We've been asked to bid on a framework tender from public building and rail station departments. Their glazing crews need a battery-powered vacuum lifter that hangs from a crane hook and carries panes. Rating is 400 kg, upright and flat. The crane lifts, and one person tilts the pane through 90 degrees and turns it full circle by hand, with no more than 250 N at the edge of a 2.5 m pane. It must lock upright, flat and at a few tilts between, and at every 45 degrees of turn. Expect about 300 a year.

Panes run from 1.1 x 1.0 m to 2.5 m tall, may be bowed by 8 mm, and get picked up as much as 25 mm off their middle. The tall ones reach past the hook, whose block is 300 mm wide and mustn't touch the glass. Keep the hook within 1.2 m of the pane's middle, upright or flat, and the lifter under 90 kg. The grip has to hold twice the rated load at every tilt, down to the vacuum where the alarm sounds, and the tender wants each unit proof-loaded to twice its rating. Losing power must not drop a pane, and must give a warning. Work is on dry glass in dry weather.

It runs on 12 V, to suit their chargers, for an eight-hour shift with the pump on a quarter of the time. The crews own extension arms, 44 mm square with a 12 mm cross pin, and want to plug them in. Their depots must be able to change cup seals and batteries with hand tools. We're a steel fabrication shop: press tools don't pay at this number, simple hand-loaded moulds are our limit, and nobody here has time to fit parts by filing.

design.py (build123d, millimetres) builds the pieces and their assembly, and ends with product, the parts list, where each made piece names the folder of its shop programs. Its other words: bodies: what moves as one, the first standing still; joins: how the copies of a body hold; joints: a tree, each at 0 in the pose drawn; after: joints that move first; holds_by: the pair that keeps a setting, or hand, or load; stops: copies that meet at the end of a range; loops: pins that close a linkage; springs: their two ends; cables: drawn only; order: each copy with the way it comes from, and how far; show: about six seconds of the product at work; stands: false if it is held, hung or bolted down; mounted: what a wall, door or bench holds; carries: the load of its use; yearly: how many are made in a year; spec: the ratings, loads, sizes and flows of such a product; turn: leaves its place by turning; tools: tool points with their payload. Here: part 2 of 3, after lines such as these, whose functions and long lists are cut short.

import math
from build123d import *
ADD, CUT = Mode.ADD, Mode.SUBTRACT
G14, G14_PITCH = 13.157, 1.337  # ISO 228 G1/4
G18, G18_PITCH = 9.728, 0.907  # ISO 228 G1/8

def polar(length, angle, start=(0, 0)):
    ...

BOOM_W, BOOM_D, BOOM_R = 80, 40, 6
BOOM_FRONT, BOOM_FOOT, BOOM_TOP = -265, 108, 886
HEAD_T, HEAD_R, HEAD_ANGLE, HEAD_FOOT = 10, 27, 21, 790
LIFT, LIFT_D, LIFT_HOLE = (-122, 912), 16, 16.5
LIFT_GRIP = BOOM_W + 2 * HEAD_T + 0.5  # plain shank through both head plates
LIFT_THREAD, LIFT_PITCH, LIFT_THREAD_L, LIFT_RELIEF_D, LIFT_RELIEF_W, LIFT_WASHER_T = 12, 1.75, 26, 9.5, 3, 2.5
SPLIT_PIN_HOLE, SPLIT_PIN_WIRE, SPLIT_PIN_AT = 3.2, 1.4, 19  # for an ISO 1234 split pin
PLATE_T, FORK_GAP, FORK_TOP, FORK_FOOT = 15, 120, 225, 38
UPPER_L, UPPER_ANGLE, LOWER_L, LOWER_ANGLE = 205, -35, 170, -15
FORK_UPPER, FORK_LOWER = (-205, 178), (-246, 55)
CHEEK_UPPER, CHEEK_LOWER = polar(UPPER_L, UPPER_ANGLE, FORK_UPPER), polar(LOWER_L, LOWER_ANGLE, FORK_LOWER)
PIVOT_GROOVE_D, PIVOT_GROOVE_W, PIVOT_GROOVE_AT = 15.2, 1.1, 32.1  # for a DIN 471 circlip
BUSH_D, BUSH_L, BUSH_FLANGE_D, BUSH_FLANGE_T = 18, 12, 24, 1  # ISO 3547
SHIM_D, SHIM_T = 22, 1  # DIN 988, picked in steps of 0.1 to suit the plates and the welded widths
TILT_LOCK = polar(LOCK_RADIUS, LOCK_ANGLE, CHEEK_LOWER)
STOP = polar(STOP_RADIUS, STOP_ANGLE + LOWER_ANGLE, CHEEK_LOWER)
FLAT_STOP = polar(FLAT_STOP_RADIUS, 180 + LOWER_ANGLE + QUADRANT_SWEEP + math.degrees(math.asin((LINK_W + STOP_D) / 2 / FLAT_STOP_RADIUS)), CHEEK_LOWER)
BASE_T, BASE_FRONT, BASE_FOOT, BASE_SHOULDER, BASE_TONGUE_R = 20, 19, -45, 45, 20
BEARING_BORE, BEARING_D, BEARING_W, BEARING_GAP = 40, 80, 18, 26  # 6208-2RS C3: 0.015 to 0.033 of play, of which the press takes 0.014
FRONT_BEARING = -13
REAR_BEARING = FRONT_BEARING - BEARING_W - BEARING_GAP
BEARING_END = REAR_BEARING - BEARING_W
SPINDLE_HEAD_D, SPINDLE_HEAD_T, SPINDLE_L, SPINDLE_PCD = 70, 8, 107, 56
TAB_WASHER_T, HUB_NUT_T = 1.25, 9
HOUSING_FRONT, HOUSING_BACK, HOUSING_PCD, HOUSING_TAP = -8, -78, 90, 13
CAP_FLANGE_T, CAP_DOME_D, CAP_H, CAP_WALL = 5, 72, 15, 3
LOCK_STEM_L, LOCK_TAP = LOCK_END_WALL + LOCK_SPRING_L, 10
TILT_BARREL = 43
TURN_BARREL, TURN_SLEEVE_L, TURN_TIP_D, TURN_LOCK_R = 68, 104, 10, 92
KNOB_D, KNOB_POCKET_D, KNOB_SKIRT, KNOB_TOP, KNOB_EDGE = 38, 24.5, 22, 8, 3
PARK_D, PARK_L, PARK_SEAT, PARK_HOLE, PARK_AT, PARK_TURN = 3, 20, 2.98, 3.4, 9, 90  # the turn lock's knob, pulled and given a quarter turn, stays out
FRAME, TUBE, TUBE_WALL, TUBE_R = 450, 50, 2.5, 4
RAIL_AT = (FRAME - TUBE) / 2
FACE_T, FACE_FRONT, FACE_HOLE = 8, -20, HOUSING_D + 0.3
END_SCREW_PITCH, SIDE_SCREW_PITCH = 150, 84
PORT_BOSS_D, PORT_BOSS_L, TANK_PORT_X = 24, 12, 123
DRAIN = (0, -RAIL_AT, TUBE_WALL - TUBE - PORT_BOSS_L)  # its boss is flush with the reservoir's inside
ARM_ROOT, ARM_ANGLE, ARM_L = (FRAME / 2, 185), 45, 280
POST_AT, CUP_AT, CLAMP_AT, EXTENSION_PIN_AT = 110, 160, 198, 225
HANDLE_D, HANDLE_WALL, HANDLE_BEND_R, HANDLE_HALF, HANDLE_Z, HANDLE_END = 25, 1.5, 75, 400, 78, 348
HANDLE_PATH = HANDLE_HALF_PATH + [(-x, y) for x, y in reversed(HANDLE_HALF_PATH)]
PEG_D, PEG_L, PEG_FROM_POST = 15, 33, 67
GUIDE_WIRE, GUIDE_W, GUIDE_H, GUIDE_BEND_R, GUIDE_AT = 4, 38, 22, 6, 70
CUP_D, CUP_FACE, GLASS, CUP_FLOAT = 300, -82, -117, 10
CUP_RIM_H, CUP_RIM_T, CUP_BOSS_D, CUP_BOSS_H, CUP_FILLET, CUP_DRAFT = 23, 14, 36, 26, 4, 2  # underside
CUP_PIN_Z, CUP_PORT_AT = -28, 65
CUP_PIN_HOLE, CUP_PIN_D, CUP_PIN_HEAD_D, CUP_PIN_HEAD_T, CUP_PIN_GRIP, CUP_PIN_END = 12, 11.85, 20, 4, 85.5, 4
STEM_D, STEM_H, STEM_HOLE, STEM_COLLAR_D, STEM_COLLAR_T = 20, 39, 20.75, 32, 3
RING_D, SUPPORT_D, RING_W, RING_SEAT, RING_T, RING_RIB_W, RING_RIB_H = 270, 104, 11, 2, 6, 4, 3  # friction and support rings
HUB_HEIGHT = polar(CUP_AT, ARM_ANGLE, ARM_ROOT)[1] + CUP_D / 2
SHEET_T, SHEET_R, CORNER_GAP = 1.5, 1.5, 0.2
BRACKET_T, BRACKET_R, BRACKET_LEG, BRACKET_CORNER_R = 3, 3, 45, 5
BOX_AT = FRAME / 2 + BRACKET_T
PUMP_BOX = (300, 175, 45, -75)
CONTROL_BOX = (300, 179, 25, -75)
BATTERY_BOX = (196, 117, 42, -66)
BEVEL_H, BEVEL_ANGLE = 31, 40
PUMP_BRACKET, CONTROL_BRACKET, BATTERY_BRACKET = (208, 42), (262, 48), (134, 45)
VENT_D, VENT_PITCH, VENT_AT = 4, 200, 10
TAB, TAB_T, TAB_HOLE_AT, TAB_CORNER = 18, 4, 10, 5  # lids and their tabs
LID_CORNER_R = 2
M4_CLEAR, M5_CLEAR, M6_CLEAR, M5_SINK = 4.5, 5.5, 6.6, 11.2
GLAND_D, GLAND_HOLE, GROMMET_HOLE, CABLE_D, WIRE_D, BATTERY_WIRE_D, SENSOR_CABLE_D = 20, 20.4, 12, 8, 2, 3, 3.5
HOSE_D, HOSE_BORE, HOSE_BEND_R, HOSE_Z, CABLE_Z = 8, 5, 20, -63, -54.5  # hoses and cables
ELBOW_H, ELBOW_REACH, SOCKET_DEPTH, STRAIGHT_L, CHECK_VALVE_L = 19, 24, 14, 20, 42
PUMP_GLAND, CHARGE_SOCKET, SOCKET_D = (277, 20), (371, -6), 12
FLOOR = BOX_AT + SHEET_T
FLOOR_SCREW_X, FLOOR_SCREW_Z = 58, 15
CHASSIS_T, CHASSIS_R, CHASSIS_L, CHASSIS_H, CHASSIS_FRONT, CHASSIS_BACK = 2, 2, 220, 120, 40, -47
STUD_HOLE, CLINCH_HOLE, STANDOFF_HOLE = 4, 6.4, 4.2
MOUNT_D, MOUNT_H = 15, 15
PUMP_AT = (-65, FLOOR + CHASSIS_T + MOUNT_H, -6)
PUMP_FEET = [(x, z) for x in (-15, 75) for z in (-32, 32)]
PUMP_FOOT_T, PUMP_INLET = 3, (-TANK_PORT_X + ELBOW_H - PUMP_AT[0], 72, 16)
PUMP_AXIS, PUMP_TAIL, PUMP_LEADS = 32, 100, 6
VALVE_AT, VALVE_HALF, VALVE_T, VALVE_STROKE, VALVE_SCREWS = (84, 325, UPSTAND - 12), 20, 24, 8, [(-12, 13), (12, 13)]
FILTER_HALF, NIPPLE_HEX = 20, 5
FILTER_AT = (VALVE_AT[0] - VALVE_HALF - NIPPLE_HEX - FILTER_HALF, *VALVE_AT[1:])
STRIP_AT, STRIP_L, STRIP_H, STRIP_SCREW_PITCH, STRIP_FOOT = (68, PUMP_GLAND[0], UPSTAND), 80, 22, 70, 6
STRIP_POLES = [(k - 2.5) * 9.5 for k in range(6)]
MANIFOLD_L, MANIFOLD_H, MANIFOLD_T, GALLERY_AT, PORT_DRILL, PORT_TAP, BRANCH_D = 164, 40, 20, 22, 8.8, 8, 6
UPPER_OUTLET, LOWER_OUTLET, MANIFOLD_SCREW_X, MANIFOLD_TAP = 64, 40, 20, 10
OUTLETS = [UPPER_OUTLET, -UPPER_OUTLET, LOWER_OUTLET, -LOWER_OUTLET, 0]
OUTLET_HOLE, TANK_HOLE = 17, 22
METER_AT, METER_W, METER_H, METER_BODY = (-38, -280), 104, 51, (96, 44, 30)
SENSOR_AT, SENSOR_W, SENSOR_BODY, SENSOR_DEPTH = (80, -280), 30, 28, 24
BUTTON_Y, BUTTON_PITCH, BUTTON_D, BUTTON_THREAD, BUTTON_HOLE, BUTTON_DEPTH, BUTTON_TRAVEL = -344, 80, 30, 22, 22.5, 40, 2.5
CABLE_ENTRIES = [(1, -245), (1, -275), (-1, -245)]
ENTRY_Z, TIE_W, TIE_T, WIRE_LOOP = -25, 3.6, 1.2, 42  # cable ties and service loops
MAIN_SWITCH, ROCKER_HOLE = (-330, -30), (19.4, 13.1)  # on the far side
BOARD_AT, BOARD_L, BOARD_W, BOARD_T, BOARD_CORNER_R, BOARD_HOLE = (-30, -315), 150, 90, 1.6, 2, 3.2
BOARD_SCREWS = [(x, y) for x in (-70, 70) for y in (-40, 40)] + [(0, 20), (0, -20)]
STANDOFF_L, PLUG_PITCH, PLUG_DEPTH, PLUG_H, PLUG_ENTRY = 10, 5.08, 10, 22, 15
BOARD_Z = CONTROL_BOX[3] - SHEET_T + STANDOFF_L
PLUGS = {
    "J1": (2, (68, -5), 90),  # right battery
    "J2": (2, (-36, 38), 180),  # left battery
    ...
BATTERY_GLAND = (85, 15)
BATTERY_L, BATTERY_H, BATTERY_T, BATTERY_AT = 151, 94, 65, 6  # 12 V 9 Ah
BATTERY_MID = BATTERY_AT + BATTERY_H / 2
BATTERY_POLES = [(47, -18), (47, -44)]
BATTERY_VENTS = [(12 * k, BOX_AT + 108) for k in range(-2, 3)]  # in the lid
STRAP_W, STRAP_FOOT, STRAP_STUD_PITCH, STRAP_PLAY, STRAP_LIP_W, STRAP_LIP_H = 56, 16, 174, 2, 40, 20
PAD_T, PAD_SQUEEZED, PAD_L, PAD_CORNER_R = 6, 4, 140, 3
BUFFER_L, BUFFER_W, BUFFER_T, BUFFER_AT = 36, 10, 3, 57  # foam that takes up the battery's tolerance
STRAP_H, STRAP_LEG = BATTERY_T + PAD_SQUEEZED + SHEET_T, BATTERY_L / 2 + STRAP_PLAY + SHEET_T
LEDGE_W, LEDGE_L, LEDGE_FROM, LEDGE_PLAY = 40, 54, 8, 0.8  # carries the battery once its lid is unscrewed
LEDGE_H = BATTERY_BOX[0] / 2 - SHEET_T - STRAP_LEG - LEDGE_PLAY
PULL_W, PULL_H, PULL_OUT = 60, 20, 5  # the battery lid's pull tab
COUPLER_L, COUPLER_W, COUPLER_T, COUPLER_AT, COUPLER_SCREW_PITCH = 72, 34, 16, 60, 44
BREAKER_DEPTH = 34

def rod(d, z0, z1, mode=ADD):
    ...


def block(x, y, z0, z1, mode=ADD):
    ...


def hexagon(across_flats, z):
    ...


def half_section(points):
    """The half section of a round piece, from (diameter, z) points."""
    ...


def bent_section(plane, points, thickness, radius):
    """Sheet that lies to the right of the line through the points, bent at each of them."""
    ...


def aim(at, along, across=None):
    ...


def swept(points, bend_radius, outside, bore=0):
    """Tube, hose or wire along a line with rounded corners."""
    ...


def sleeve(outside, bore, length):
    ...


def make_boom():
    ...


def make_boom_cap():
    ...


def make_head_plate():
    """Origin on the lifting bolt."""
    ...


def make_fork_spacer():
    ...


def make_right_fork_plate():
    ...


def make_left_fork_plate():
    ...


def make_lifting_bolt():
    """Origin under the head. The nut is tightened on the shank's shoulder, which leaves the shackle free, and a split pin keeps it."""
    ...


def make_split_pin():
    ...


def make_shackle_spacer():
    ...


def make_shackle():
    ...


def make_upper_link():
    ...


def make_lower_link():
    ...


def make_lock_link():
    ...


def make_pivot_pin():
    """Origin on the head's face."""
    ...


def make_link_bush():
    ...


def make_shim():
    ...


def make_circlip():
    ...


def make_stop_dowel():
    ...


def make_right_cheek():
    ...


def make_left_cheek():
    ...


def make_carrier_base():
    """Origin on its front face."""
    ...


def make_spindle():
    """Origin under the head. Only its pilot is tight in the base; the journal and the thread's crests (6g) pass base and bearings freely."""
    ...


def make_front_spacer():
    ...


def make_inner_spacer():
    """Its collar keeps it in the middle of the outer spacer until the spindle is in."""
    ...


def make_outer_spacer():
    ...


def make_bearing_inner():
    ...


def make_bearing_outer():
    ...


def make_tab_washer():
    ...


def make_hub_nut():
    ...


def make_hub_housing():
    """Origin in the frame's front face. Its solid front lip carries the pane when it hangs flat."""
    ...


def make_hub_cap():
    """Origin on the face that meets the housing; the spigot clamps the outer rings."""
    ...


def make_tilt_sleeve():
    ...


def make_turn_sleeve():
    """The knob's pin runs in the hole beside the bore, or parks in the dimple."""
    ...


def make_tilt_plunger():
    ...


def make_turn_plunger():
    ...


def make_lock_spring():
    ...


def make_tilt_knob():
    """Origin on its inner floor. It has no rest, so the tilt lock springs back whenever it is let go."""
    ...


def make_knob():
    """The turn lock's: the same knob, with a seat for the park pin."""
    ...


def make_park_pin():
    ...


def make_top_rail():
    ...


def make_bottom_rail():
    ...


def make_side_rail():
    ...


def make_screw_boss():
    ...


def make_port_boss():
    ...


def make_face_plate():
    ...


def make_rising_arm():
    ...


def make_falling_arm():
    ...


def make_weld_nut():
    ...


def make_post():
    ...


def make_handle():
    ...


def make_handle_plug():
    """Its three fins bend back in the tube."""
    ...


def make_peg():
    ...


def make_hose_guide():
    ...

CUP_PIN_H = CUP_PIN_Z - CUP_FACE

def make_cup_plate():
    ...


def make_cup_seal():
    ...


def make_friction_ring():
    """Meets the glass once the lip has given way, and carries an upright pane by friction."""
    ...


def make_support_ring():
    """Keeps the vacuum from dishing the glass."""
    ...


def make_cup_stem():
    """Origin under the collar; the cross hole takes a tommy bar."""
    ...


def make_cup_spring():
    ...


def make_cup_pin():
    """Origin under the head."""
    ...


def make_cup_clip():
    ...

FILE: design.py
# ---------------------------------------------------------------- boxes


def tray(size, bevel=0):
    """A box folded from one blank, open toward the glass, its corners welded. Origin on the hub: the front lies at its own Z, the floor at BOX_AT."""
    length, height, front, back = size
    top, bend = BOX_AT + height, SHEET_T + SHEET_R
    corners = [(top - bevel, front), (top, front - bevel * math.tan(math.radians(BEVEL_ANGLE)))] if bevel else [(top, front)]
    outline = [(BOX_AT, back), (BOX_AT, front), *corners, (top, back)]
    setback = bend * math.tan(math.radians((BEVEL_ANGLE if bevel else 90) / 2))
    wide = length / 2 - SHEET_T - CORNER_GAP
    with BuildPart() as part:
        extrude(bent_section(Plane.YZ, outline, SHEET_T, SHEET_R), length / 2 - bend, both=True)
        ends = [(-length / 2, back), (-length / 2, front), (length / 2, front), (length / 2, back)]
        extrude(bent_section(Plane.XZ.offset(-BOX_AT - bend), ends, SHEET_T, SHEET_R), corners[0][0] - setback - BOX_AT - bend, dir=(0, 1, 0))
        for y in (BOX_AT + SHEET_T / 2, top - SHEET_T / 2)[:1 if bevel else 2]:
            with Locations((0, y)):
                block(2 * wide, SHEET_T, back, front - bend)
        if bevel:
            extrude(bent_section(Plane.YZ, [polar(setback, -BEVEL_ANGLE, corners[0]), *outline[3:]], SHEET_T, SHEET_R), wide, both=True)
        for x in (-length / 2, length / 2 - SHEET_T):
            with BuildSketch(Plane.YZ.offset(x)) as wall:
                Polygon(*reversed(outline), align=None)
                if bevel:
                    fillet(wall.vertices().group_by(Axis.X)[-1].sort_by(Axis.Y)[-1], bend)
                split(bisect_by=Plane.XZ.offset(bend - front), keep=Keep.TOP)
            extrude(amount=SHEET_T, dir=(1, 0, 0))
    return part.part


def wall_hole(d, at, along):
    with Locations(aim(at, along)):
        rod(d, -2 * SHEET_T, 2 * SHEET_T, CUT)


def make_pump_box():
    length, _, front, _ = PUMP_BOX
    with BuildPart() as part:
        add(tray(PUMP_BOX, BEVEL_H))
        wall_hole(GLAND_HOLE, (length / 2, *PUMP_GLAND), (1, 0, 0))
        wall_hole(SOCKET_D + 0.3, (length / 2, *CHARGE_SOCKET), (1, 0, 0))
        for x in OUTLETS:
            wall_hole(OUTLET_HOLE, (x, BOX_AT, HOSE_Z), (0, 1, 0))
        for side in (1, -1):
            wall_hole(VENT_D, (side * VENT_PITCH / 2, BOX_AT + VENT_AT, front), (0, 0, 1))
            wall_hole(M5_CLEAR, (side * FLOOR_SCREW_X, BOX_AT, FLOOR_SCREW_Z), (0, 1, 0))
            wall_hole(M5_CLEAR, (side * MANIFOLD_SCREW_X, BOX_AT, HOSE_Z), (0, 1, 0))
            wall_hole(TANK_HOLE, (side * TANK_PORT_X, BOX_AT, -TUBE / 2), (0, 1, 0))
    return part.part


def make_control_box():
    """Drawn above the hub, as the other boxes are; it is fitted half a turn round."""
    length, _, front, _ = CONTROL_BOX
    with BuildPart() as part:
        add(tray(CONTROL_BOX, BEVEL_H))
        with Locations((-METER_AT[0], -METER_AT[1])):
            block(METER_BODY[0] + 0.4, METER_BODY[1] + 0.4, front, front - SHEET_T, CUT)
        with Locations((-SENSOR_AT[0], -SENSOR_AT[1])):
            block(SENSOR_BODY + 0.4, SENSOR_BODY + 0.4, front, front - SHEET_T, CUT)
        for k in (-1, 0, 1):  # IEC 60947-5-1 holes
            wall_hole(BUTTON_HOLE, (k * BUTTON_PITCH, -BUTTON_Y, front), (0, 0, 1))
        for side in (1, -1):
            wall_hole(VENT_D, (side * VENT_PITCH / 2, BOX_AT + VENT_AT, front), (0, 0, 1))
        for side, y in CABLE_ENTRIES:
            wall_hole(GROMMET_HOLE, (-side * length / 2, -y, ENTRY_Z), (1, 0, 0))
        wall_hole(GROMMET_HOLE, (-SENSOR_AT[0], BOX_AT, HOSE_Z), (0, 1, 0))
        with Locations(aim((length / 2, -MAIN_SWITCH[0], MAIN_SWITCH[1]), (1, 0, 0), (0, 1, 0))):
            block(*ROCKER_HOLE, -2 * SHEET_T, SHEET_T, CUT)
    return part.part


def make_battery_box():
    with BuildPart() as part:
        add(tray(BATTERY_BOX))
        for side, d in ((-1, GLAND_HOLE), (1, SOCKET_D + 0.3)):
            wall_hole(d, (side * BATTERY_BOX[0] / 2, BOX_AT + BATTERY_GLAND[0], BATTERY_GLAND[1]), (1, 0, 0))
    return part.part


def bracket(size, screw_pitch):
    """Wraps the rail's outer front edge, which is its origin."""
    length, flange = size
    with BuildPart() as part:
        extrude(bent_section(Plane.YZ, [(-flange, BRACKET_T), (BRACKET_T, BRACKET_T), (BRACKET_T, -BRACKET_LEG)], BRACKET_T, BRACKET_R), length / 2, both=True)
        fillet(part.edges().filter_by(Axis.Z).group_by(Axis.Y)[0], BRACKET_CORNER_R)
        with Locations((0, -TUBE / 2)), GridLocations(screw_pitch, 0, 2, 1):
            rod(M6_CLEAR, 0, BRACKET_T, CUT)
    return part.part


def make_pump_bracket():
    return bracket(PUMP_BRACKET, END_SCREW_PITCH)


def make_control_bracket():
    return bracket(CONTROL_BRACKET, END_SCREW_PITCH)


def make_battery_bracket():
    return bracket(BATTERY_BRACKET, SIDE_SCREW_PITCH)


def tab_outline():
    with BuildSketch() as outline:
        Rectangle(TAB, TAB, align=Align.MIN)
        fillet(outline.vertices().group_by(Axis.X)[-1].sort_by(Axis.Y)[-1], TAB_CORNER)
    return outline.sketch


def make_lid_tab():
    with BuildPart() as part:
        extrude(tab_outline(), TAB_T)
        with Locations((TAB_HOLE_AT, TAB_HOLE_AT)):
            Hole(4 / 2)
    return part.part


def box_corners(size):
    """The inner corners of a box's open back, X and Y along its walls."""
    half, floor, roof = size[0] / 2 - SHEET_T, FLOOR, BOX_AT + size[1] - SHEET_T
    return [Pos(x, y, size[3]) * Rot(Z=90 * k) for k, (x, y) in enumerate([(-half, floor), (half, floor), (half, roof), (-half, roof)])]


def lid(size, hole=0, places=(), vents=()):
    """Its inner face lies at Z = 0."""
    with BuildPart() as part:
        with BuildSketch():
            with Locations((0, BOX_AT + size[1] / 2)):
                RectangleRounded(size[0], size[1], LID_CORNER_R)
                with GridLocations(*(v - 2 * (SHEET_T + TAB_HOLE_AT) for v in size[:2]), 2, 2):
                    Circle(M4_CLEAR / 2, mode=CUT)
            for at, d in [*((at, hole) for at in places), *((at, VENT_D) for at in vents)]:
                with Locations(at):
                    Circle(d / 2, mode=CUT)
        extrude(amount=-SHEET_T)
    return part.part


def make_pump_lid():
    return lid(PUMP_BOX)


def make_control_lid():
    return lid(CONTROL_BOX, STANDOFF_HOLE, [(-BOARD_AT[0] - x, -BOARD_AT[1] - y) for x, y in BOARD_SCREWS])


def make_battery_lid():
    """A tab on the edge beside the rail is bent back, to draw the battery out by."""
    with BuildPart() as part:
        add(lid(BATTERY_BOX, STUD_HOLE, [(side * STRAP_STUD_PITCH / 2, BOX_AT + BATTERY_MID) for side in (1, -1)], BATTERY_VENTS))
        extrude(bent_section(Plane.YZ, [(BOX_AT - PULL_OUT, -PULL_H), (BOX_AT - PULL_OUT, 0), (BOX_AT + BATTERY_MID, 0)], SHEET_T, SHEET_R), PULL_W / 2, both=True)
        fillet(part.edges().filter_by(Axis.Y).group_by(Axis.Z)[0], BRACKET_CORNER_R)
    return part.part


def make_battery_ledge():
    """A channel along Y; origin on the face that the strap's leg slides on, its own legs toward the box's wall."""
    with BuildPart() as part:
        section = [(-LEDGE_W / 2, -LEDGE_H), (-LEDGE_W / 2, 0), (LEDGE_W / 2, 0), (LEDGE_W / 2, -LEDGE_H)]
        extrude(bent_section(Plane.XZ, section, SHEET_T, SHEET_R), LEDGE_L / 2, both=True)
    return part.part


def make_battery_strap():
    """A hat over the battery with a lip above and below it; origin on the lid, under the battery's middle."""
    lip = BATTERY_H / 2 + STRAP_PLAY + SHEET_T
    half = [(STRAP_LEG, STRAP_H), (STRAP_LEG, SHEET_T), (STRAP_LEG + STRAP_FOOT, SHEET_T)]
    with BuildPart() as part:
        extrude(bent_section(Plane.XZ, [(-x, z) for x, z in reversed(half)] + half, SHEET_T, SHEET_R), STRAP_W / 2, both=True)
        lips = [(-lip, STRAP_H - STRAP_LIP_H), (-lip, STRAP_H), (lip, STRAP_H), (lip, STRAP_H - STRAP_LIP_H)]
        extrude(bent_section(Plane.YZ, lips, SHEET_T, SHEET_R), STRAP_LIP_W / 2, both=True)
        with GridLocations(STRAP_STUD_PITCH, 0, 2, 1):
            Hole(M4_CLEAR / 2)
        with Locations((0, COUPLER_AT - BATTERY_MID)), GridLocations(COUPLER_SCREW_PITCH, 0, 2, 1):
            Hole(STUD_HOLE / 2)
    return part.part


def foam(length, width, thickness):
    with BuildPart() as part:
        with BuildSketch():
            RectangleRounded(length, width, PAD_CORNER_R)
        extrude(amount=thickness)
    return part.part


def make_battery_pad():
    return foam(PAD_L, STRAP_W, PAD_T)


def make_battery_buffer():
    return foam(BUFFER_L, BUFFER_W, BUFFER_T)


MOUNT_STUDS = [(PUMP_AT[0] + x, FLOOR, PUMP_AT[2] + z) for x, z in PUMP_FEET]
VALVE_STUDS = [(VALVE_AT[0] + x, VALVE_AT[1] + y, CHASSIS_FRONT) for x, y in VALVE_SCREWS]
STRIP_STUDS = [(STRIP_AT[0] + side * STRIP_SCREW_PITCH / 2, STRIP_AT[1], CHASSIS_FRONT) for side in (1, -1)]


def make_pump_chassis():
    with BuildPart() as part:
        section = [(FLOOR, CHASSIS_BACK), (FLOOR, CHASSIS_FRONT), (FLOOR + CHASSIS_H, CHASSIS_FRONT)]
        extrude(bent_section(Plane.YZ, section, CHASSIS_T, CHASSIS_R), CHASSIS_L / 2, both=True)
        fillet(part.edges().filter_by(Axis.Z).group_by(Axis.Y)[-1], BRACKET_CORNER_R)
        for at in MOUNT_STUDS:
            wall_hole(STUD_HOLE, at, (0, 1, 0))
        for at in VALVE_STUDS + STRIP_STUDS:
            wall_hole(STUD_HOLE, at, (0, 0, 1))
        for side in (1, -1):
            wall_hole(CLINCH_HOLE, (side * FLOOR_SCREW_X, FLOOR, FLOOR_SCREW_Z), (0, 1, 0))
    return part.part


# Manifold ports: place, way in, and the size and depth of the passage behind each
MANIFOLD_PORTS = ([((side * MANIFOLD_L / 2, GALLERY_AT, 0), (-side, 0, 0), (PORT_DRILL, MANIFOLD_L / 2 + 1)) for side in (1, -1)]
                  + [((x, 0, 0), (0, 1, 0), (BRANCH_D, GALLERY_AT - 1)) for x in OUTLETS] + [((0, MANIFOLD_H, 0), (0, -1, 0), (BRANCH_D, MANIFOLD_H - GALLERY_AT - 1))])


def make_manifold():
    with BuildPart() as part:
        Box(MANIFOLD_L, MANIFOLD_H, MANIFOLD_T, align=(Align.CENTER, Align.MIN, Align.CENTER))
        for at, way, (d, depth) in MANIFOLD_PORTS:
            with Locations(aim(at, way, (0, 0, 1))):
                rod(d, 0, depth, CUT)
                rod(PORT_DRILL, 0, PORT_TAP + 3, CUT)
                rod(G18, 0, PORT_TAP, CUT)
        for side in (1, -1):
            with Locations(aim((side * MANIFOLD_SCREW_X, 0, 0), (0, 1, 0))):
                rod(5, 0, MANIFOLD_TAP, CUT)
                rod(4.2, 0, MANIFOLD_TAP + 3, CUT)
    return part.part


def make_relay_board():
    with BuildPart() as part:
        with BuildSketch():
            RectangleRounded(BOARD_L, BOARD_W, BOARD_CORNER_R)
            with Locations(BOARD_SCREWS):
                Circle(BOARD_HOLE / 2, mode=CUT)
        extrude(amount=BOARD_T)
    return part.part


# ---------------------------------------------------------------- bought vacuum parts


def make_pump():
    """Origin under the feet, below the head; the motor lies along X. The head's chamber joins inlet and silencer."""
    inlet = aim(PUMP_INLET, (1, 0, 0))
    with BuildPart() as part:
        with BuildSketch(Plane.ZX):
            for x in (PUMP_FEET[0][0], PUMP_FEET[-1][0]):
                with Locations((0, x)):
                    SlotCenterToCenter(2 * PUMP_FEET[-1][1], 14)
            with Locations([(z, x) for x, z in PUMP_FEET]):
                Circle(M4_CLEAR / 2, mode=CUT)
        extrude(amount=PUMP_FOOT_T)
        with BuildSketch(Plane.ZX.offset(PUMP_FOOT_T)):
            RectangleRounded(50, 54, 6)
        extrude(amount=56)
        with BuildSketch(Plane.ZX.offset(59)):
            RectangleRounded(54, 56, 9)
        extrude(amount=25)
        with Locations(Plane.ZX):
            with GridLocations(42, 44, 2, 2):
                rod(7, 84, 87)
            with Locations((0, PUMP_FEET[-1][0])):
                block(24, 14, PUMP_FOOT_T, 12)
        with Locations(aim((0, PUMP_AXIS, 0), (1, 0, 0))):
            rod(50, 20, PUMP_TAIL - 4)
            rod(24, 20, PUMP_TAIL)
        with Locations(aim((0, PUMP_INLET[1], 0), (1, 0, 0))):
            rod(14, 20, 46)
            rod(5, 0, 46, CUT)
        with Locations(inlet):
            rod(20, 0, 20)
            rod(G14, 0, 10, CUT)
            rod(6, 0, 36, CUT)
        with Locations(Plane.ZX):
            rod(40, PUMP_INLET[1] - 4, PUMP_INLET[1] + 4, CUT)
    return part.part


def make_pump_mount():
    with BuildPart() as part:
        rod(MOUNT_D, 0, MOUNT_H)
        rod(4, MOUNT_H, MOUNT_H + 10)
        rod(4, 0, 7, CUT)
    return part.part


def make_valve_body():
    """Cups at -X, reservoir at +X, vent at -Z; above, the coil with its two windings and its latching magnet."""
    with BuildPart() as part:
        with Locations((0, -2)):
            Box(2 * VALVE_HALF, 40, VALVE_T)
        with Locations((0, 33)):
            Box(30, 30, 22)
        with Locations(Plane.ZX):
            rod(8, -19, 34 + VALVE_STROKE, CUT)
            rod(2, -22, 48, CUT)
        for side, y in ((-1, 0), (1, -VALVE_STROKE)):
            with Locations(aim((side * VALVE_HALF, y, 0), (-side, 0, 0))):
                rod(G14, 0, 10, CUT)
                rod(5, 0, VALVE_HALF, CUT)
        with Locations((0, VALVE_STROKE)):
            rod(5, 0, -VALVE_T, CUT)
        with Locations(VALVE_SCREWS):
            Hole(M4_CLEAR / 2)
    return part.part


def make_valve_spool():
    with BuildPart() as part:
        with Locations(Plane.ZX):
            rod(7.98, -19, -11)
            rod(3, -11, 3)
            rod(7.98, 3, 34)
    return part.part


def make_filter():
    """Ported head, element and screw-on bowl, which points to the lid."""
    with BuildPart() as part:
        Box(2 * FILTER_HALF, 24, 22)
        rod(32, -10, -18)
        rod(28, -18, -52)
        fillet(part.edges().sort_by(Axis.Z)[0], 8)
        for side in (1, -1):
            with Locations(aim((side * FILTER_HALF, 0, 0), (-side, 0, 0))):
                rod(G14, 0, 10, CUT)
                rod(6, 0, FILTER_HALF, CUT)
        rod(16, 3, -44, CUT)
    return part.part


def make_nipple():
    with BuildPart() as part:
        rod(G14, -8, NIPPLE_HEX + 8)
        extrude(hexagon(17, 0), NIPPLE_HEX)
        Hole(7 / 2)
    return part.part


def make_elbow():
    with BuildPart() as part:
        rod(G14, -7, 0)
        extrude(hexagon(17, 0), 6)
        rod(14, 6, ELBOW_H + 7.5)
        with Locations(aim((0, 0, ELBOW_H), (1, 0, 0))):
            rod(13, 0, ELBOW_REACH)
            rod(HOSE_D, ELBOW_REACH - SOCKET_DEPTH, ELBOW_REACH, CUT)
            rod(HOSE_BORE, 0, ELBOW_REACH, CUT)
        rod(6, -7, ELBOW_H + 3.5, CUT)
    return part.part


def push_in(thread, across_flats, length):
    with BuildPart() as part:
        rod(thread, -6.5, 0)
        extrude(hexagon(across_flats, 0), 8)
        rod(across_flats - 0.5, 8, length)
        rod(HOSE_D, length - SOCKET_DEPTH, length, CUT)
        Hole(HOSE_BORE / 2)
    return part.part


def make_small_union():
    return push_in(G18, 13, STRAIGHT_L)


def make_tank_union():
    return push_in(G14, 17, STRAIGHT_L)


def make_check_valve():
    return push_in(G14, 17, CHECK_VALVE_L)


def blanking_plug(thread, length, head, key):
    with BuildPart() as part:
        rod(thread, -length, 0)
        rod(head, 0, 3)
        extrude(hexagon(key, 3), -5, mode=CUT)
    return part.part


def make_gallery_plug():
    return blanking_plug(G18, 6, 14, 5)


def make_drain_plug():
    return blanking_plug(G14, 8, 18, 6)


def on_arm(along, aside, up=1):
    """A point of the right-hand arms; aside counts toward the frame's level centre line."""
    x, y = polar(aside, ARM_ANGLE - 90, polar(along, ARM_ANGLE, ARM_ROOT))
    return x, up * y


def hose(points):
    return swept(points, HOSE_BEND_R, HOSE_D, HOSE_BORE)


ELBOW_SEAT, UNION_SEAT = ELBOW_REACH - SOCKET_DEPTH, STRAIGHT_L - SOCKET_DEPTH
CUP_HOSE_TURN, UPPER_LANE, LOWER_LANE, SENSOR_LANE = 118, ARM_ROOT[1], (198, 160), (188, 135)


def cup_hose_start(up):
    return [on_arm(CUP_AT - ELBOW_SEAT, CUP_PORT_AT, up), on_arm(CUP_HOSE_TURN, CUP_PORT_AT, up), on_arm(CUP_HOSE_TURN - CUP_PORT_AT, 0, up)]


def make_upper_hose():
    return hose([(x, y, 0) for x, y in [*cup_hose_start(1), ARM_ROOT, (UPPER_OUTLET, UPPER_LANE), (UPPER_OUTLET, FLOOR - UNION_SEAT)]])


def make_lower_hose():
    lane = [(LOWER_LANE[0], ARM_ROOT[0] - ARM_ROOT[1] - LOWER_LANE[0]), LOWER_LANE, (LOWER_OUTLET, LOWER_LANE[1]), (LOWER_OUTLET, FLOOR - UNION_SEAT)]
    return hose([(x, y, 0) for x, y in cup_hose_start(-1) + lane])


def make_sensor_hose():
    flat = [(0, FLOOR - UNION_SEAT), (0, SENSOR_LANE[1]), SENSOR_LANE, (SENSOR_LANE[0], -100), (SENSOR_AT[0], -RAIL_AT), SENSOR_AT]
    return hose([(x, y, HOSE_Z) for x, y in flat] + [(*SENSOR_AT, CONTROL_BOX[2] - SENSOR_DEPTH - UNION_SEAT)])


def make_filter_hose():
    _, y, z = FILTER_AT
    return hose([(0, y, z - ELBOW_SEAT), (0, y, HOSE_Z), (0, FLOOR + MANIFOLD_H + UNION_SEAT, HOSE_Z)])


def make_tank_hose():
    y = VALVE_AT[1] - VALVE_STROKE
    return hose([(TANK_PORT_X, y, VALVE_AT[2] - ELBOW_SEAT), (TANK_PORT_X, y, -TUBE / 2), (TANK_PORT_X, FRAME / 2 + UNION_SEAT, -TUBE / 2)])


PUMP_PORT = tuple(a + b for a, b in zip(PUMP_AT, PUMP_INLET))


def make_pump_hose():
    """A loop, so that the pump can shake on its mounts."""
    _, y, z = PUMP_PORT
    crown = y + ELBOW_REACH + HOSE_BEND_R + 4
    points = [(y + ELBOW_SEAT, z), (crown, z), (crown, z - 44), (y, z - 44), (y - 30, -TUBE / 2), (FRAME / 2 + CHECK_VALVE_L - SOCKET_DEPTH, -TUBE / 2)]
    return hose([(-TANK_PORT_X, *p) for p in points])


# ---------------------------------------------------------------- bought electric parts


def make_gland():
    with BuildPart() as part:
        rod(GLAND_D, -8, 12)
        extrude(hexagon(24, 0), 4)
        rod(30, 11, 29)
        fillet(part.edges().sort_by(Axis.Z)[-1], 5)
        Hole(CABLE_D / 2 + 0.1)
    return part.part


def panel_nut(thread, across_flats, thickness):
    with BuildPart() as part:
        extrude(hexagon(across_flats, 0), thickness)
        Hole(thread / 2)
    return part.part


def make_grommet():
    with BuildPart() as part:
        rod(GROMMET_HOLE + 3, -SHEET_T - 1.5, 1.5)
        rod(GROMMET_HOLE + 4, -SHEET_T, 0, CUT)
        rod(GROMMET_HOLE, -SHEET_T, 0)
        Hole(CABLE_D / 2)
    return part.part


def make_cable_tie():
    """Drawn tight on the cable behind its grommet, it takes a pull from outside."""
    with BuildPart() as part:
        rod(CABLE_D + 2 * TIE_T, 0, TIE_W)
        with Locations((CABLE_D / 2 + 2.5, 0)):
            block(4, 6, 0, TIE_W + 1)
        Hole(CABLE_D / 2)
    return part.part


def make_charge_socket():
    with BuildPart() as part:
        rod(15, 0, 5)
        chamfer(part.edges().sort_by(Axis.Z)[-1], 1)
        rod(SOCKET_D, -12, 0)
        block(8, 8, -12, -16)
        rod(7, -4, 5, CUT)
    return part.part


def make_breaker():
    """Its neck goes through the wall from inside; the reset button stands out of it."""
    with BuildPart() as part:
        block(22, 14, -SHEET_T, -BREAKER_DEPTH)
        rod(SOCKET_D, -SHEET_T, 5)
        rod(7, 5, 9)
    return part.part


def make_battery():
    """Origin in the middle of the side that lies on the lid."""
    with BuildPart() as part:
        block(BATTERY_L, BATTERY_H, 0, BATTERY_T)
        fillet(part.edges().filter_by(Axis.Y), 3)
        for x, z in BATTERY_POLES:
            with Locations((x, BATTERY_H / 2 + 3, BATTERY_T + z)):
                Box(6.3, 6, 10)
    return part.part


def make_coupler():
    with BuildPart() as part:
        block(COUPLER_L, COUPLER_W, 0, COUPLER_T)
        fillet(part.edges().filter_by(Axis.X), 2)
        block(1, COUPLER_W, COUPLER_T - 1, COUPLER_T, CUT)
        with GridLocations(COUPLER_SCREW_PITCH, 0, 2, 1):
            Hole(M4_CLEAR / 2)
    return part.part


def make_terminal_strip():
    with BuildPart() as part:
        block(STRIP_L, 20, 0, STRIP_FOOT)
        block(58, 20, 0, STRIP_H)
        with Locations([(x, 0) for x in STRIP_POLES]):
            block(8, 20, STRIP_H - 4, STRIP_H, CUT)
            rod(6, STRIP_FOOT, STRIP_H - 2)
        with GridLocations(STRIP_SCREW_PITCH, 0, 2, 1):
            Hole(M4_CLEAR / 2)
    return part.part


def panel_clips(width):
    """Two sprung barbs that catch behind the panel."""
    with GridLocations(width, 0, 2, 1):
        block(1.6, 8, -SHEET_T, -SHEET_T - 3)


def make_meter():
    with BuildPart() as part:
        block(METER_W, METER_H, 0, 3)
        fillet(part.edges().filter_by(Axis.Z), 2)
        block(*METER_BODY[:2], 0, -METER_BODY[2])
        block(12, 8, -METER_BODY[2], -BUTTON_DEPTH)
        panel_clips(METER_BODY[0])
        with Locations((-6, 0)), GridLocations(0, 19, 1, 2):
            block(60, 14, 2.4, 3, CUT)
        with Locations((37, 0)), GridLocations(0, 10, 1, 4):
            block(9, 6, 3, 4)
    return part.part


def make_vacuum_switch():
    with BuildPart() as part:
        block(SENSOR_W, SENSOR_W, 0, 8)
        fillet(part.edges().filter_by(Axis.Z), 1.5)
        block(SENSOR_BODY, SENSOR_BODY, 0, -SENSOR_DEPTH)
        panel_clips(SENSOR_BODY)
        with Locations((0, 4)):
            block(24, 14, 7.6, 8, CUT)
        rod(G18, -SENSOR_DEPTH, 8 - SENSOR_DEPTH, CUT)
    return part.part


def panel_device():
    """The bezel, barrel and terminals of a 22 mm device."""
    rod(BUTTON_D, 0, 10)
    rod(BUTTON_THREAD, 0, -14)
    rod(BUTTON_THREAD - 2, -14, 6 - BUTTON_DEPTH)
    with GridLocations(PLUG_PITCH, 0, 2, 1):
        block(3, 6, 6 - BUTTON_DEPTH, -BUTTON_DEPTH)


def make_button_body():
    with BuildPart() as part:
        panel_device()
        chamfer(part.edges().sort_by(Axis.Z)[-1], 1)
        rod(23.1, 3, 10, CUT)
        rod(25, 3, 7.5, CUT)
    return part.part


def make_button_cap():
    with BuildPart() as part:
        rod(23, 3 + BUTTON_TRAVEL, 12)
        fillet(part.edges().sort_by(Axis.Z)[-1], 1)
        rod(24.8, 3 + BUTTON_TRAVEL, 7.5)
    return part.part


def make_sounder():
    with BuildPart() as part:
        panel_device()
        rod(BUTTON_D, 10, 12)
        fillet(part.edges().sort_by(Axis.Z)[-1], 1.5)
        with BuildSketch(Plane.XY.offset(12)):
            Circle(2)
            with PolarLocations(12, 6):
                SlotOverall(5, 1.6, rotation=90)
            with PolarLocations(12, 6, 30):
                Circle(0.8)
        extrude(amount=-2, mode=CUT)
    return part.part


def make_rocker():
    with BuildPart() as part:
        block(21, 15, 0, 2)
        block(16.6, 10, 2, 5)
        block(19, 12.7, 0, -11)
        block(7.8, 4.8, -11, -17)
        panel_clips(19)
    return part.part


def board_plug(poles):
    """A keyed plug on its soldered header; the wires come in at -Y."""
    with BuildPart() as part:
        block(poles * PLUG_PITCH + 2, 8.6, 0, 12)
        block(poles * PLUG_PITCH, PLUG_DEPTH, 12, PLUG_H)
        with GridLocations(PLUG_PITCH, 0, poles, 1):
            rod(3.5, PLUG_H - 2, PLUG_H, CUT)
    return part.part


# ---------------------------------------------------------------- standard fasteners


def cap_screw(d, length):
    head, key = {5: (8.5, 4), 6: (10, 5)}[d]
    with BuildPart() as part:
        rod(head, 0, d)
        chamfer(part.edges().sort_by(Axis.Z)[-1], d / 12)
        rod(d, -length, 0)
        extrude(hexagon(key, d), -0.55 * d, mode=CUT)
    return part.part


def button_screw(d, length):
    head, height, key = {3: (5.7, 1.65, 2), 4: (7.6, 2.2, 2.5), 6: (10.5, 3.3, 4)}[d]
    with BuildPart() as part:
        rod(head, 0, height)
        fillet(part.edges().sort_by(Axis.Z)[-1], 0.85 * height)
        rod(d, -length, 0)
        extrude(hexagon(key, height), -0.6 * height, mode=CUT)
    return part.part


def make_knob_screw():
    with BuildPart() as part:
        revolve(half_section([(0, 0), (M5_SINK, 0), (5, (5 - M5_SINK) / 2), (5, -16), (0, -16)]), Axis.Z)
        extrude(hexagon(3, 0), -2, mode=CUT)
    return part.part


def lock_nut(d):
    across_flats, height, collar = {4: (7, 3.2, 5), 12: (18, 10.8, 14.4)}[d]
    with BuildPart() as part:
        extrude(hexagon(across_flats, 0), height)
        rod(0.9 * across_flats, height, collar)
        Hole(d / 2)
    return part.part


def stud(length):
    with BuildPart() as part:
        rod(STUD_HOLE, 0, length)
    return part.part


def make_clinch_nut():
    with BuildPart() as part:
        rod(8.7, 0, 2)
        rod(CLINCH_HOLE, -0.9, 0)
        Hole(5 / 2)
    return part.part


# ---------------------------------------------------------------- places

ON_FRAME = Pos(Z=HUB_HEIGHT) * Location(Plane.XZ)
ON_SIDE = Pos(Z=HUB_HEIGHT) * Location(Plane.YZ)
X, Y, Z = Vector(1, 0, 0), Vector(0, 1, 0), Vector(0, 0, 1)
OUTSIDE = FORK_GAP / 2 + PLATE_T


def framed(at, along=Z, across=None):
    return ON_FRAME * aim(at, along, across if across is not None or along != Z else X)


def sided(at, x, way=1):
    """On the linkage's point, x from the middle, facing right (1) or left (-1)."""
    return ON_SIDE * aim((*at, x), Z * way, X)


def spot(place, at=(0, 0, 0)):
    return [round(v, 3) for v in (place * Pos(*at)).position]


def heading(place, way=Z):
    return [round(v, 4) for v in (place * Pos(way)).position - place.position]


LIFTING_BOLT = sided(LIFT, BOOM_W / 2 + HEAD_T)

# Pivots: fork and cheek of the upper right, upper left, lower right and lower left link
PIVOTS = ([sided(at, side * FORK_GAP / 2, side) for side in (1, -1) for at in (FORK_UPPER, CHEEK_UPPER)]
          + [sided(at, side * OUTSIDE, -side) for side in (1, -1) for at in (FORK_LOWER, CHEEK_LOWER)])
LOCKS = [sided(TILT_LOCK, OUTSIDE + TILT_BARREL), framed((0, TURN_LOCK_R, BASE_FRONT + TURN_BARREL))]
# Sides: top, bottom, right, left
SIDES = [ON_FRAME * Rot(Z=angle) for angle in (0, 180, -90, 90)]
SIDE_BOXES = list(zip(SIDES, (PUMP_BOX, CONTROL_BOX, BATTERY_BOX, BATTERY_BOX)))
BOX_SCREWS = [side * Pos(way * pitch / 2, RAIL_AT) for side, pitch in zip(SIDES, (END_SCREW_PITCH, END_SCREW_PITCH, SIDE_SCREW_PITCH, SIDE_SCREW_PITCH)) for way in (1, -1)]
TABS = [side * corner for side, size in SIDE_BOXES for corner in box_corners(size)]
# Arms: upper right, lower left, lower right, upper left. Each cup's port faces the level centre line.
ARMS = [ON_FRAME * Rot(Z=turn) * Pos(ARM_ROOT[0], up * ARM_ROOT[1]) * Rot(Z=up * ARM_ANGLE) for up in (1, -1) for turn in (0, 180)]
HANDS = (1, 1, -1, -1)
CUPS = [place * Pos(CUP_AT, 0, CUP_FACE) * Rot(Z=90 + 90 * hand) for place, hand in zip(ARMS, HANDS)]
CUP_PINS = [cup * aim((0, CUP_PIN_GRIP / 2, CUP_PIN_H), -Y, X) for cup in CUPS]
BATTERIES = [side * Pos(0, BOX_AT + BATTERY_MID, BATTERY_BOX[3]) for side in SIDES[2:]]
BATTERY_ENDS = {way: [side * aim((way * BATTERY_BOX[0] / 2, BOX_AT + BATTERY_GLAND[0], BATTERY_GLAND[1]), X * way, Y) for side in SIDES[2:]] for way in (1, -1)}
GLANDS = [framed((PUMP_BOX[0] / 2, *PUMP_GLAND), X), *BATTERY_ENDS[-1]]
CHARGER = framed((PUMP_BOX[0] / 2, *CHARGE_SOCKET), X, Y)
BUTTONS = [framed((k * BUTTON_PITCH, BUTTON_Y, CONTROL_BOX[2])) for k in (0, 1, -1)]
BOARD = framed((*BOARD_AT, BOARD_Z))
PLUG_PLACES = {name: BOARD * Pos(*at, BOARD_T) * Rot(Z=turn) for name, (_, at, turn) in PLUGS.items()}
BEHIND_PANEL = Pos(Z=-SHEET_T) * Rot(X=180)
STRAP_STUDS = [place * Pos(way * STRAP_STUD_PITCH / 2, 0, -SHEET_T) for place in BATTERIES for way in (1, -1)]
LEDGES = [place * aim((way * (STRAP_LEG + LEDGE_PLAY), 0, LEDGE_FROM + LEDGE_L / 2), X * -way, Y) for place in BATTERIES for way in (1, -1)]
BUFFERS = [place * Rot(Z=90 * k) * aim(((BATTERY_H if k % 2 else BATTERY_L) / 2 + STRAP_PLAY, 0, BUFFER_AT), -X, Y) for place in BATTERIES for k in range(4)]
COUPLERS = [place * Pos(0, COUPLER_AT - BATTERY_MID, STRAP_H) for place in BATTERIES]
COUPLER_STUDS = [place * Pos(way * COUPLER_SCREW_PITCH / 2, 0, -SHEET_T) for place in COUPLERS for way in (1, -1)]
MANIFOLD = framed((0, FLOOR, HOSE_Z))
FLIPS = [framed((0, 0, HOSE_Z)), framed((0, 0, HOSE_Z)) * Rot(Y=180)]

if __name__ == "__main__":
    upper_link, lock_spring, head_plate, fork_spacer = make_upper_link(), make_lock_spring(), make_head_plate(), make_fork_spacer()
    pivot_pin, bush, shim, circlip, dowel, shackle_spacer = make_pivot_pin(), make_link_bush(), make_shim(), make_circlip(), make_stop_dowel(), make_shackle_spacer()
    inner_ring, outer_ring, side_rail, screw_boss, port_boss = make_bearing_inner(), make_bearing_outer(), make_side_rail(), make_screw_boss(), make_port_boss()
    rising_arm, falling_arm, weld_nut, post, peg, guide, handle_plug = make_rising_arm(), make_falling_arm(), make_weld_nut(), make_post(), make_peg(), make_hose_guide(), make_handle_plug()
    cup_plate, cup_seal, cup_stem, cup_spring, cup_pin, cup_clip = make_cup_plate(), make_cup_seal(), make_cup_stem(), make_cup_spring(), make_cup_pin(), make_cup_clip()
    battery_box, battery_bracket, battery_lid, tab = make_battery_box(), make_battery_bracket(), make_battery_lid(), make_lid_tab()
    battery, strap, pad, coupler, breaker = make_battery(), make_battery_strap(), make_battery_pad(), make_coupler(), make_breaker()
    elbow, small_union, gallery_plug, mount, upper_hose, lower_hose = make_elbow(), make_small_union(), make_gallery_plug(), make_pump_mount(), make_upper_hose(), make_lower_hose()
    gland, grommet, button_body, button_cap, two_pole = make_gland(), make_grommet(), make_button_body(), make_button_cap(), board_plug(2)
    gland_nut, button_nut, socket_nut, small_nut = panel_nut(GLAND_D, 24, 4), panel_nut(BUTTON_THREAD, 27, 4), panel_nut(SOCKET_D, 14, 3), lock_nut(4)
    spindle_screw, hub_screw, floor_screw, knob_screw = cap_screw(6, 20), cap_screw(5, 16), cap_screw(5, 8), make_knob_screw()
    box_screw, lid_screw, board_screw = button_screw(6, 12), button_screw(4, 6), button_screw(3, 6)
    mount_stud, short_stud, coupler_stud, valve_stud, clinch_nut, standoff = stud(8), stud(15), stud(25), stud(35), make_clinch_nut(), sleeve(STANDOFF_HOLE, 3, STANDOFF_L)
    friction_ring, support_ring, cable_tie, buffer = make_friction_ring(), make_support_ring(), make_cable_tie(), make_battery_buffer()
    ledge = make_battery_ledge()
    boom_middle = BOOM_FRONT + BOOM_D / 2

    assembly = Compound(children=[
        Pos(0, LIFT[0], HUB_HEIGHT + LIFT[1]) * make_shackle(),  # Shackle-1
        LIFTING_BOLT * make_lifting_bolt(),  # Lifting bolt-1
        LIFTING_BOLT * Pos(Z=-LIFT_GRIP - LIFT_WASHER_T) * sleeve(24, 13, LIFT_WASHER_T),  # Lifting washer-1
        LIFTING_BOLT * Pos(Z=-LIFT_GRIP - LIFT_WASHER_T) * Rot(X=180) * lock_nut(LIFT_THREAD),  # Lifting nut-1
        LIFTING_BOLT * Pos(Z=-LIFT_GRIP - SPLIT_PIN_AT) * make_split_pin(),  # Split pin-1
        *[sided(LIFT, side * BOOM_W / 2, -side) * shackle_spacer for side in (1, -1)],  # Shackle spacer
        Pos(0, boom_middle, HUB_HEIGHT + BOOM_FOOT) * make_boom(),  # Boom-1
        Pos(0, boom_middle, HUB_HEIGHT + BOOM_TOP) * Rot(X=HEAD_ANGLE) * make_boom_cap(),  # Boom cap-1
        *[sided(LIFT, x) * head_plate for x in (BOOM_W / 2, -BOOM_W / 2 - HEAD_T)],  # Head plate
        *[Pos(side * (FORK_GAP + BOOM_W) / 4, boom_middle, HUB_HEIGHT + BOOM_FOOT) * fork_spacer for side in (1, -1)],  # Fork spacer
        sided((0, 0), FORK_GAP / 2) * make_right_fork_plate(),  # Right fork plate-1
        sided((0, 0), -OUTSIDE) * make_left_fork_plate(),  # Left fork plate-1
        *[sided(FORK_UPPER, x) * Rot(Z=UPPER_ANGLE) * upper_link for x in (OUTSIDE + BUSH_FLANGE_T, -OUTSIDE - BUSH_FLANGE_T - PLATE_T)],  # Upper link
        sided(FORK_LOWER, FORK_GAP / 2 - BUSH_FLANGE_T - PLATE_T) * Rot(Z=LOWER_ANGLE) * make_lock_link(),  # Lock link-1
        sided(FORK_LOWER, BUSH_FLANGE_T - FORK_GAP / 2) * Rot(Z=LOWER_ANGLE) * make_lower_link(),  # Lower link-1
        *[place * pivot_pin for place in PIVOTS],  # Pivot pin
        *[place * Pos(Z=PLATE_T) * bush for place in PIVOTS],  # Link bush
        *[place * Pos(Z=PIVOT_GROOVE_AT - SHIM_T) * shim for place in PIVOTS],  # Shim
        *[place * Pos(Z=PIVOT_GROOVE_AT + 0.05) * circlip for place in PIVOTS],  # Circlip
        sided((0, 0), FORK_GAP / 2) * make_right_cheek(),  # Right cheek-1
        sided((0, 0), -OUTSIDE) * make_left_cheek(),  # Left cheek-1
        *[sided(STOP, side * OUTSIDE, -side) * dowel for side in (1, -1)],  # Stop dowel
        sided(FLAT_STOP, -OUTSIDE) * dowel,  # Stop dowel-3
        framed((0, 0, BASE_FRONT)) * make_carrier_base(),  # Carrier base-1
        framed((0, 0, BASE_FRONT)) * make_spindle(),  # Spindle-1
        *[framed((*polar(SPINDLE_PCD / 2, 45 + 90 * k), BASE_FRONT + SPINDLE_HEAD_T)) * spindle_screw for k in range(4)],  # Spindle screw
        framed((0, 0, FRONT_BEARING)) * make_front_spacer(),  # Front spacer-1
        *[framed((0, 0, z - BEARING_W)) * inner_ring for z in (FRONT_BEARING, REAR_BEARING)],  # Bearing inner ring
        *[framed((0, 0, z - BEARING_W)) * outer_ring for z in (FRONT_BEARING, REAR_BEARING)],  # Bearing outer ring
        framed((0, 0, REAR_BEARING)) * make_inner_spacer(),  # Inner spacer-1
        framed((0, 0, REAR_BEARING)) * make_outer_spacer(),  # Outer spacer-1
        framed((0, 0, BEARING_END)) * make_tab_washer(),  # Tab washer-1
        framed((0, 0, BEARING_END - TAB_WASHER_T - HUB_NUT_T)) * make_hub_nut(),  # Hub nut-1
        LOCKS[0] * make_tilt_sleeve(),  # Tilt sleeve-1
        LOCKS[1] * make_turn_sleeve(),  # Turn sleeve-1
        LOCKS[0] * make_tilt_plunger(),  # Tilt plunger-1
        LOCKS[1] * make_turn_plunger(),  # Turn plunger-1
        *[place * Pos(Z=-LOCK_STEM_L) * lock_spring for place in LOCKS],  # Lock spring
        LOCKS[0] * make_tilt_knob(),  # Tilt knob-1
        LOCKS[1] * make_knob(),  # Knob-1
        *[place * Pos(Z=KNOB_TOP) * knob_screw for place in LOCKS],  # Knob screw
        LOCKS[1] * Pos(PARK_AT, 0, KNOB_TOP - PARK_L) * make_park_pin(),  # Park pin-1
        framed((0, 0, FACE_FRONT - FACE_T)) * make_face_plate(),  # Face plate-1
        ON_FRAME * make_hub_housing(),  # Hub housing-1
        framed((0, 0, HOUSING_BACK), -Z, X) * make_hub_cap(),  # Hub cap-1
        *[framed((*polar(HOUSING_PCD / 2, 45 + 90 * k), HOUSING_BACK - CAP_FLANGE_T), -Z) * hub_screw for k in range(4)],  # Hub screw
        SIDES[0] * Pos(0, RAIL_AT, -TUBE / 2) * make_top_rail(),  # Top rail-1
        SIDES[1] * Pos(0, RAIL_AT, -TUBE / 2) * make_bottom_rail(),  # Bottom rail-1
        *[side * Pos(0, RAIL_AT, -TUBE / 2) * side_rail for side in SIDES[2:]],  # Side rail
        *[place * screw_boss for place in BOX_SCREWS],  # Screw boss
        *[framed((side * TANK_PORT_X, FRAME / 2, -TUBE / 2), Y) * port_boss for side in (1, -1)],  # Port boss
        framed(DRAIN, -Z) * port_boss,  # Port boss-3
        framed(DRAIN, -Z) * make_drain_plug(),  # Drain plug-1
        *[framed((side * RAIL_AT, up * GUIDE_AT, -TUBE)) * guide for side in (1, -1) for up in (1, -1)],  # Hose guide
        *[place * Pos(Z=-TUBE / 2) * rising_arm for place in ARMS[:2]],  # Rising arm
        *[place * Pos(Z=-TUBE / 2) * falling_arm for place in ARMS[2:]],  # Falling arm
        *[place * Pos(X=CLAMP_AT) * weld_nut for place in ARMS],  # Weld nut
        *[place * Pos(X=POST_AT) * post for place in ARMS],  # Post
        framed((0, 0, HANDLE_Z)) * make_handle(),  # Handle-1
        *[place * aim((POST_AT, -hand * PEG_FROM_POST, HANDLE_Z - HANDLE_D / 2), -Z) * peg for place, hand in zip(ARMS, HANDS)],  # Peg
        *[framed((side * HANDLE_PATH[0][0], -HANDLE_END, HANDLE_Z), Vector(-side, -1, 0)) * handle_plug for side in (1, -1)],  # Handle plug
        *[place * cup_plate for place in CUPS],  # Cup plate
        *[place * cup_seal for place in CUPS],  # Cup seal
        *[place * Pos(Z=RING_SEAT - CUP_RIM_H) * friction_ring for place in CUPS],  # Friction ring
        *[place * Pos(Z=RING_SEAT - CUP_RIM_H) * support_ring for place in CUPS],  # Support ring
        *[place * cup_stem for place in CUPS],  # Cup stem
        *[place * Pos(Z=STEM_COLLAR_T) * cup_spring for place in CUPS],  # Cup spring
        *[place * cup_pin for place in CUP_PINS],  # Cup pin
        *[place * Pos(Z=CUP_PIN_GRIP + 0.025) * cup_clip for place in CUP_PINS],  # Cup clip
        *[place * Pos(Y=CUP_PORT_AT) * Rot(Z=90 - 90 * hand) * elbow for place, hand in zip(CUPS, HANDS)],  # Elbow
        framed((FILTER_AT[0] - FILTER_HALF, *FILTER_AT[1:]), -X, -Z) * elbow,  # Elbow-5
        framed((VALVE_AT[0] + VALVE_HALF, VALVE_AT[1] - VALVE_STROKE, VALVE_AT[2]), X, -Z) * elbow,  # Elbow-6
        framed(PUMP_PORT, -X, Y) * elbow,  # Elbow-7
        SIDES[0] * make_pump_box(),  # Pump box-1
        SIDES[1] * make_control_box(),  # Control box-1
        *[side * battery_box for side in SIDES[2:]],  # Battery box
        SIDES[0] * Pos(Y=FRAME / 2) * make_pump_bracket(),  # Pump bracket-1
        SIDES[1] * Pos(Y=FRAME / 2) * make_control_bracket(),  # Control bracket-1
        *[side * Pos(Y=FRAME / 2) * battery_bracket for side in SIDES[2:]],  # Battery bracket
        *[place * Pos(Z=BRACKET_T) * box_screw for place in BOX_SCREWS],  # Box screw
        *[place * tab for place in TABS],  # Lid tab
        *[place * ledge for place in LEDGES],  # Battery ledge
        SIDES[0] * Pos(Z=PUMP_BOX[3]) * make_pump_lid(),  # Pump lid-1
        SIDES[1] * Pos(Z=CONTROL_BOX[3]) * make_control_lid(),  # Control lid-1
        *[side * Pos(Z=BATTERY_BOX[3]) * battery_lid for side in SIDES[2:]],  # Battery lid
        *[place * Pos(TAB_HOLE_AT, TAB_HOLE_AT) * BEHIND_PANEL * lid_screw for place in TABS],  # Lid screw
        ON_FRAME * make_pump_chassis(),  # Pump chassis-1
        *[framed((side * FLOOR_SCREW_X, FLOOR + CHASSIS_T, FLOOR_SCREW_Z), Y) * clinch_nut for side in (1, -1)],  # Clinch nut
        *[framed((side * x, BOX_AT, z), -Y) * floor_screw for x, z in ((FLOOR_SCREW_X, FLOOR_SCREW_Z), (MANIFOLD_SCREW_X, HOSE_Z)) for side in (1, -1)],  # Floor screw
        *[framed(at, Y) * mount_stud for at in MOUNT_STUDS],  # Mount stud
        *[framed(at, Y) * Pos(Z=CHASSIS_T) * mount for at in MOUNT_STUDS],  # Pump mount
        framed(PUMP_AT) * make_pump(),  # Pump-1
        *[framed(at, -Z) * valve_stud for at in VALVE_STUDS],  # Valve stud
        framed(VALVE_AT) * make_valve_body(),  # Release valve-1
        framed(VALVE_AT) * make_valve_spool(),  # Valve spool-1
        framed((VALVE_AT[0] - VALVE_HALF, *VALVE_AT[1:]), -X) * make_nipple(),  # Nipple-1
        framed(FILTER_AT) * make_filter(),  # Filter-1
        *[place * short_stud for place in [framed(at, -Z) for at in STRIP_STUDS] + STRAP_STUDS],  # Short stud
        framed(STRIP_AT, -Z, X) * make_terminal_strip(),  # Terminal strip-1
        *[framed(at, Y) * Pos(Z=CHASSIS_T + MOUNT_H + PUMP_FOOT_T) * small_nut for at in MOUNT_STUDS],  # Lock nut
        *[framed(at, -Z) * Pos(Z=CHASSIS_T + VALVE_T) * small_nut for at in VALVE_STUDS],  # Lock nut
        *[framed(at, -Z) * Pos(Z=CHASSIS_T + STRIP_FOOT) * small_nut for at in STRIP_STUDS],  # Lock nut
        *[place * Pos(Z=2 * SHEET_T) * small_nut for place in STRAP_STUDS],  # Lock nut
        *[place * Pos(Z=SHEET_T + COUPLER_T) * small_nut for place in COUPLER_STUDS],  # Lock nut
        MANIFOLD * make_manifold(),  # Manifold-1
        *[MANIFOLD * aim(at, -Vector(way)) * gallery_plug for at, way, _ in MANIFOLD_PORTS[:2]],  # Gallery plug
        *[MANIFOLD * aim(at, -Vector(way), X) * small_union for at, way, _ in MANIFOLD_PORTS[2:]],  # Small union
        framed((*SENSOR_AT, CONTROL_BOX[2] - SENSOR_DEPTH), -Z) * small_union,  # Small union-7
        framed((TANK_PORT_X, FRAME / 2, -TUBE / 2), Y) * make_tank_union(),  # Tank union-1
        framed((-TANK_PORT_X, FRAME / 2, -TUBE / 2), Y) * make_check_valve(),  # Check valve-1
        *[place * upper_hose for place in FLIPS],  # Upper hose
        *[place * lower_hose for place in FLIPS],  # Lower hose
        ON_FRAME * make_sensor_hose(),  # Sensor hose-1
        ON_FRAME * make_filter_hose(),  # Filter hose-1
        ON_FRAME * make_tank_hose(),  # Tank hose-1
        ON_FRAME * make_pump_hose(),  # Pump hose-1
        *[place * gland for place in GLANDS],  # Gland
        *[place * BEHIND_PANEL * gland_nut for place in GLANDS],  # Gland nut
        CHARGER * make_charge_socket(),  # Charge socket-1
        *[place * breaker for place in BATTERY_ENDS[1]],  # Breaker
        *[place * socket_nut for place in [CHARGER * BEHIND_PANEL, *BATTERY_ENDS[1]]],  # Socket nut
        *[place * battery for place in BATTERIES],  # Battery
        *[place * Pos(Z=BATTERY_T + PAD_SQUEEZED - PAD_T) * pad for place in BATTERIES],  # Battery pad
        *[place * buffer for place in BUFFERS],  # Battery buffer
        *[place * strap for place in BATTERIES],  # Battery strap
        *[place * coupler_stud for place in COUPLER_STUDS],  # Coupler stud
        *[place * coupler for place in COUPLERS],  # Battery coupler
        framed((*METER_AT, CONTROL_BOX[2])) * make_meter(),  # Battery meter-1
        framed((*SENSOR_AT, CONTROL_BOX[2])) * make_vacuum_switch(),  # Vacuum switch-1
        BUTTONS[0] * button_body,  # Suction button-1
        BUTTONS[0] * button_cap,  # Suction cap-1
        BUTTONS[1] * button_body,  # Release button-1
        BUTTONS[1] * button_cap,  # Release cap-1
        BUTTONS[2] * make_sounder(),  # Sounder-1
        *[place * BEHIND_PANEL * button_nut for place in BUTTONS],  # Button nut
        framed((-CONTROL_BOX[0] / 2, *MAIN_SWITCH), -X, Y) * make_rocker(),  # Main switch-1
        *[framed((side * CONTROL_BOX[0] / 2, y, ENTRY_Z), X * side) * grommet for side, y in CABLE_ENTRIES],  # Grommet
        framed((SENSOR_AT[0], -BOX_AT, HOSE_Z), Y) * grommet,  # Grommet-4
        *[framed((side * (CONTROL_BOX[0] / 2 - SHEET_T - 1.5), y, ENTRY_Z), X * -side, -Z) * cable_tie for side, y in CABLE_ENTRIES],  # Cable tie
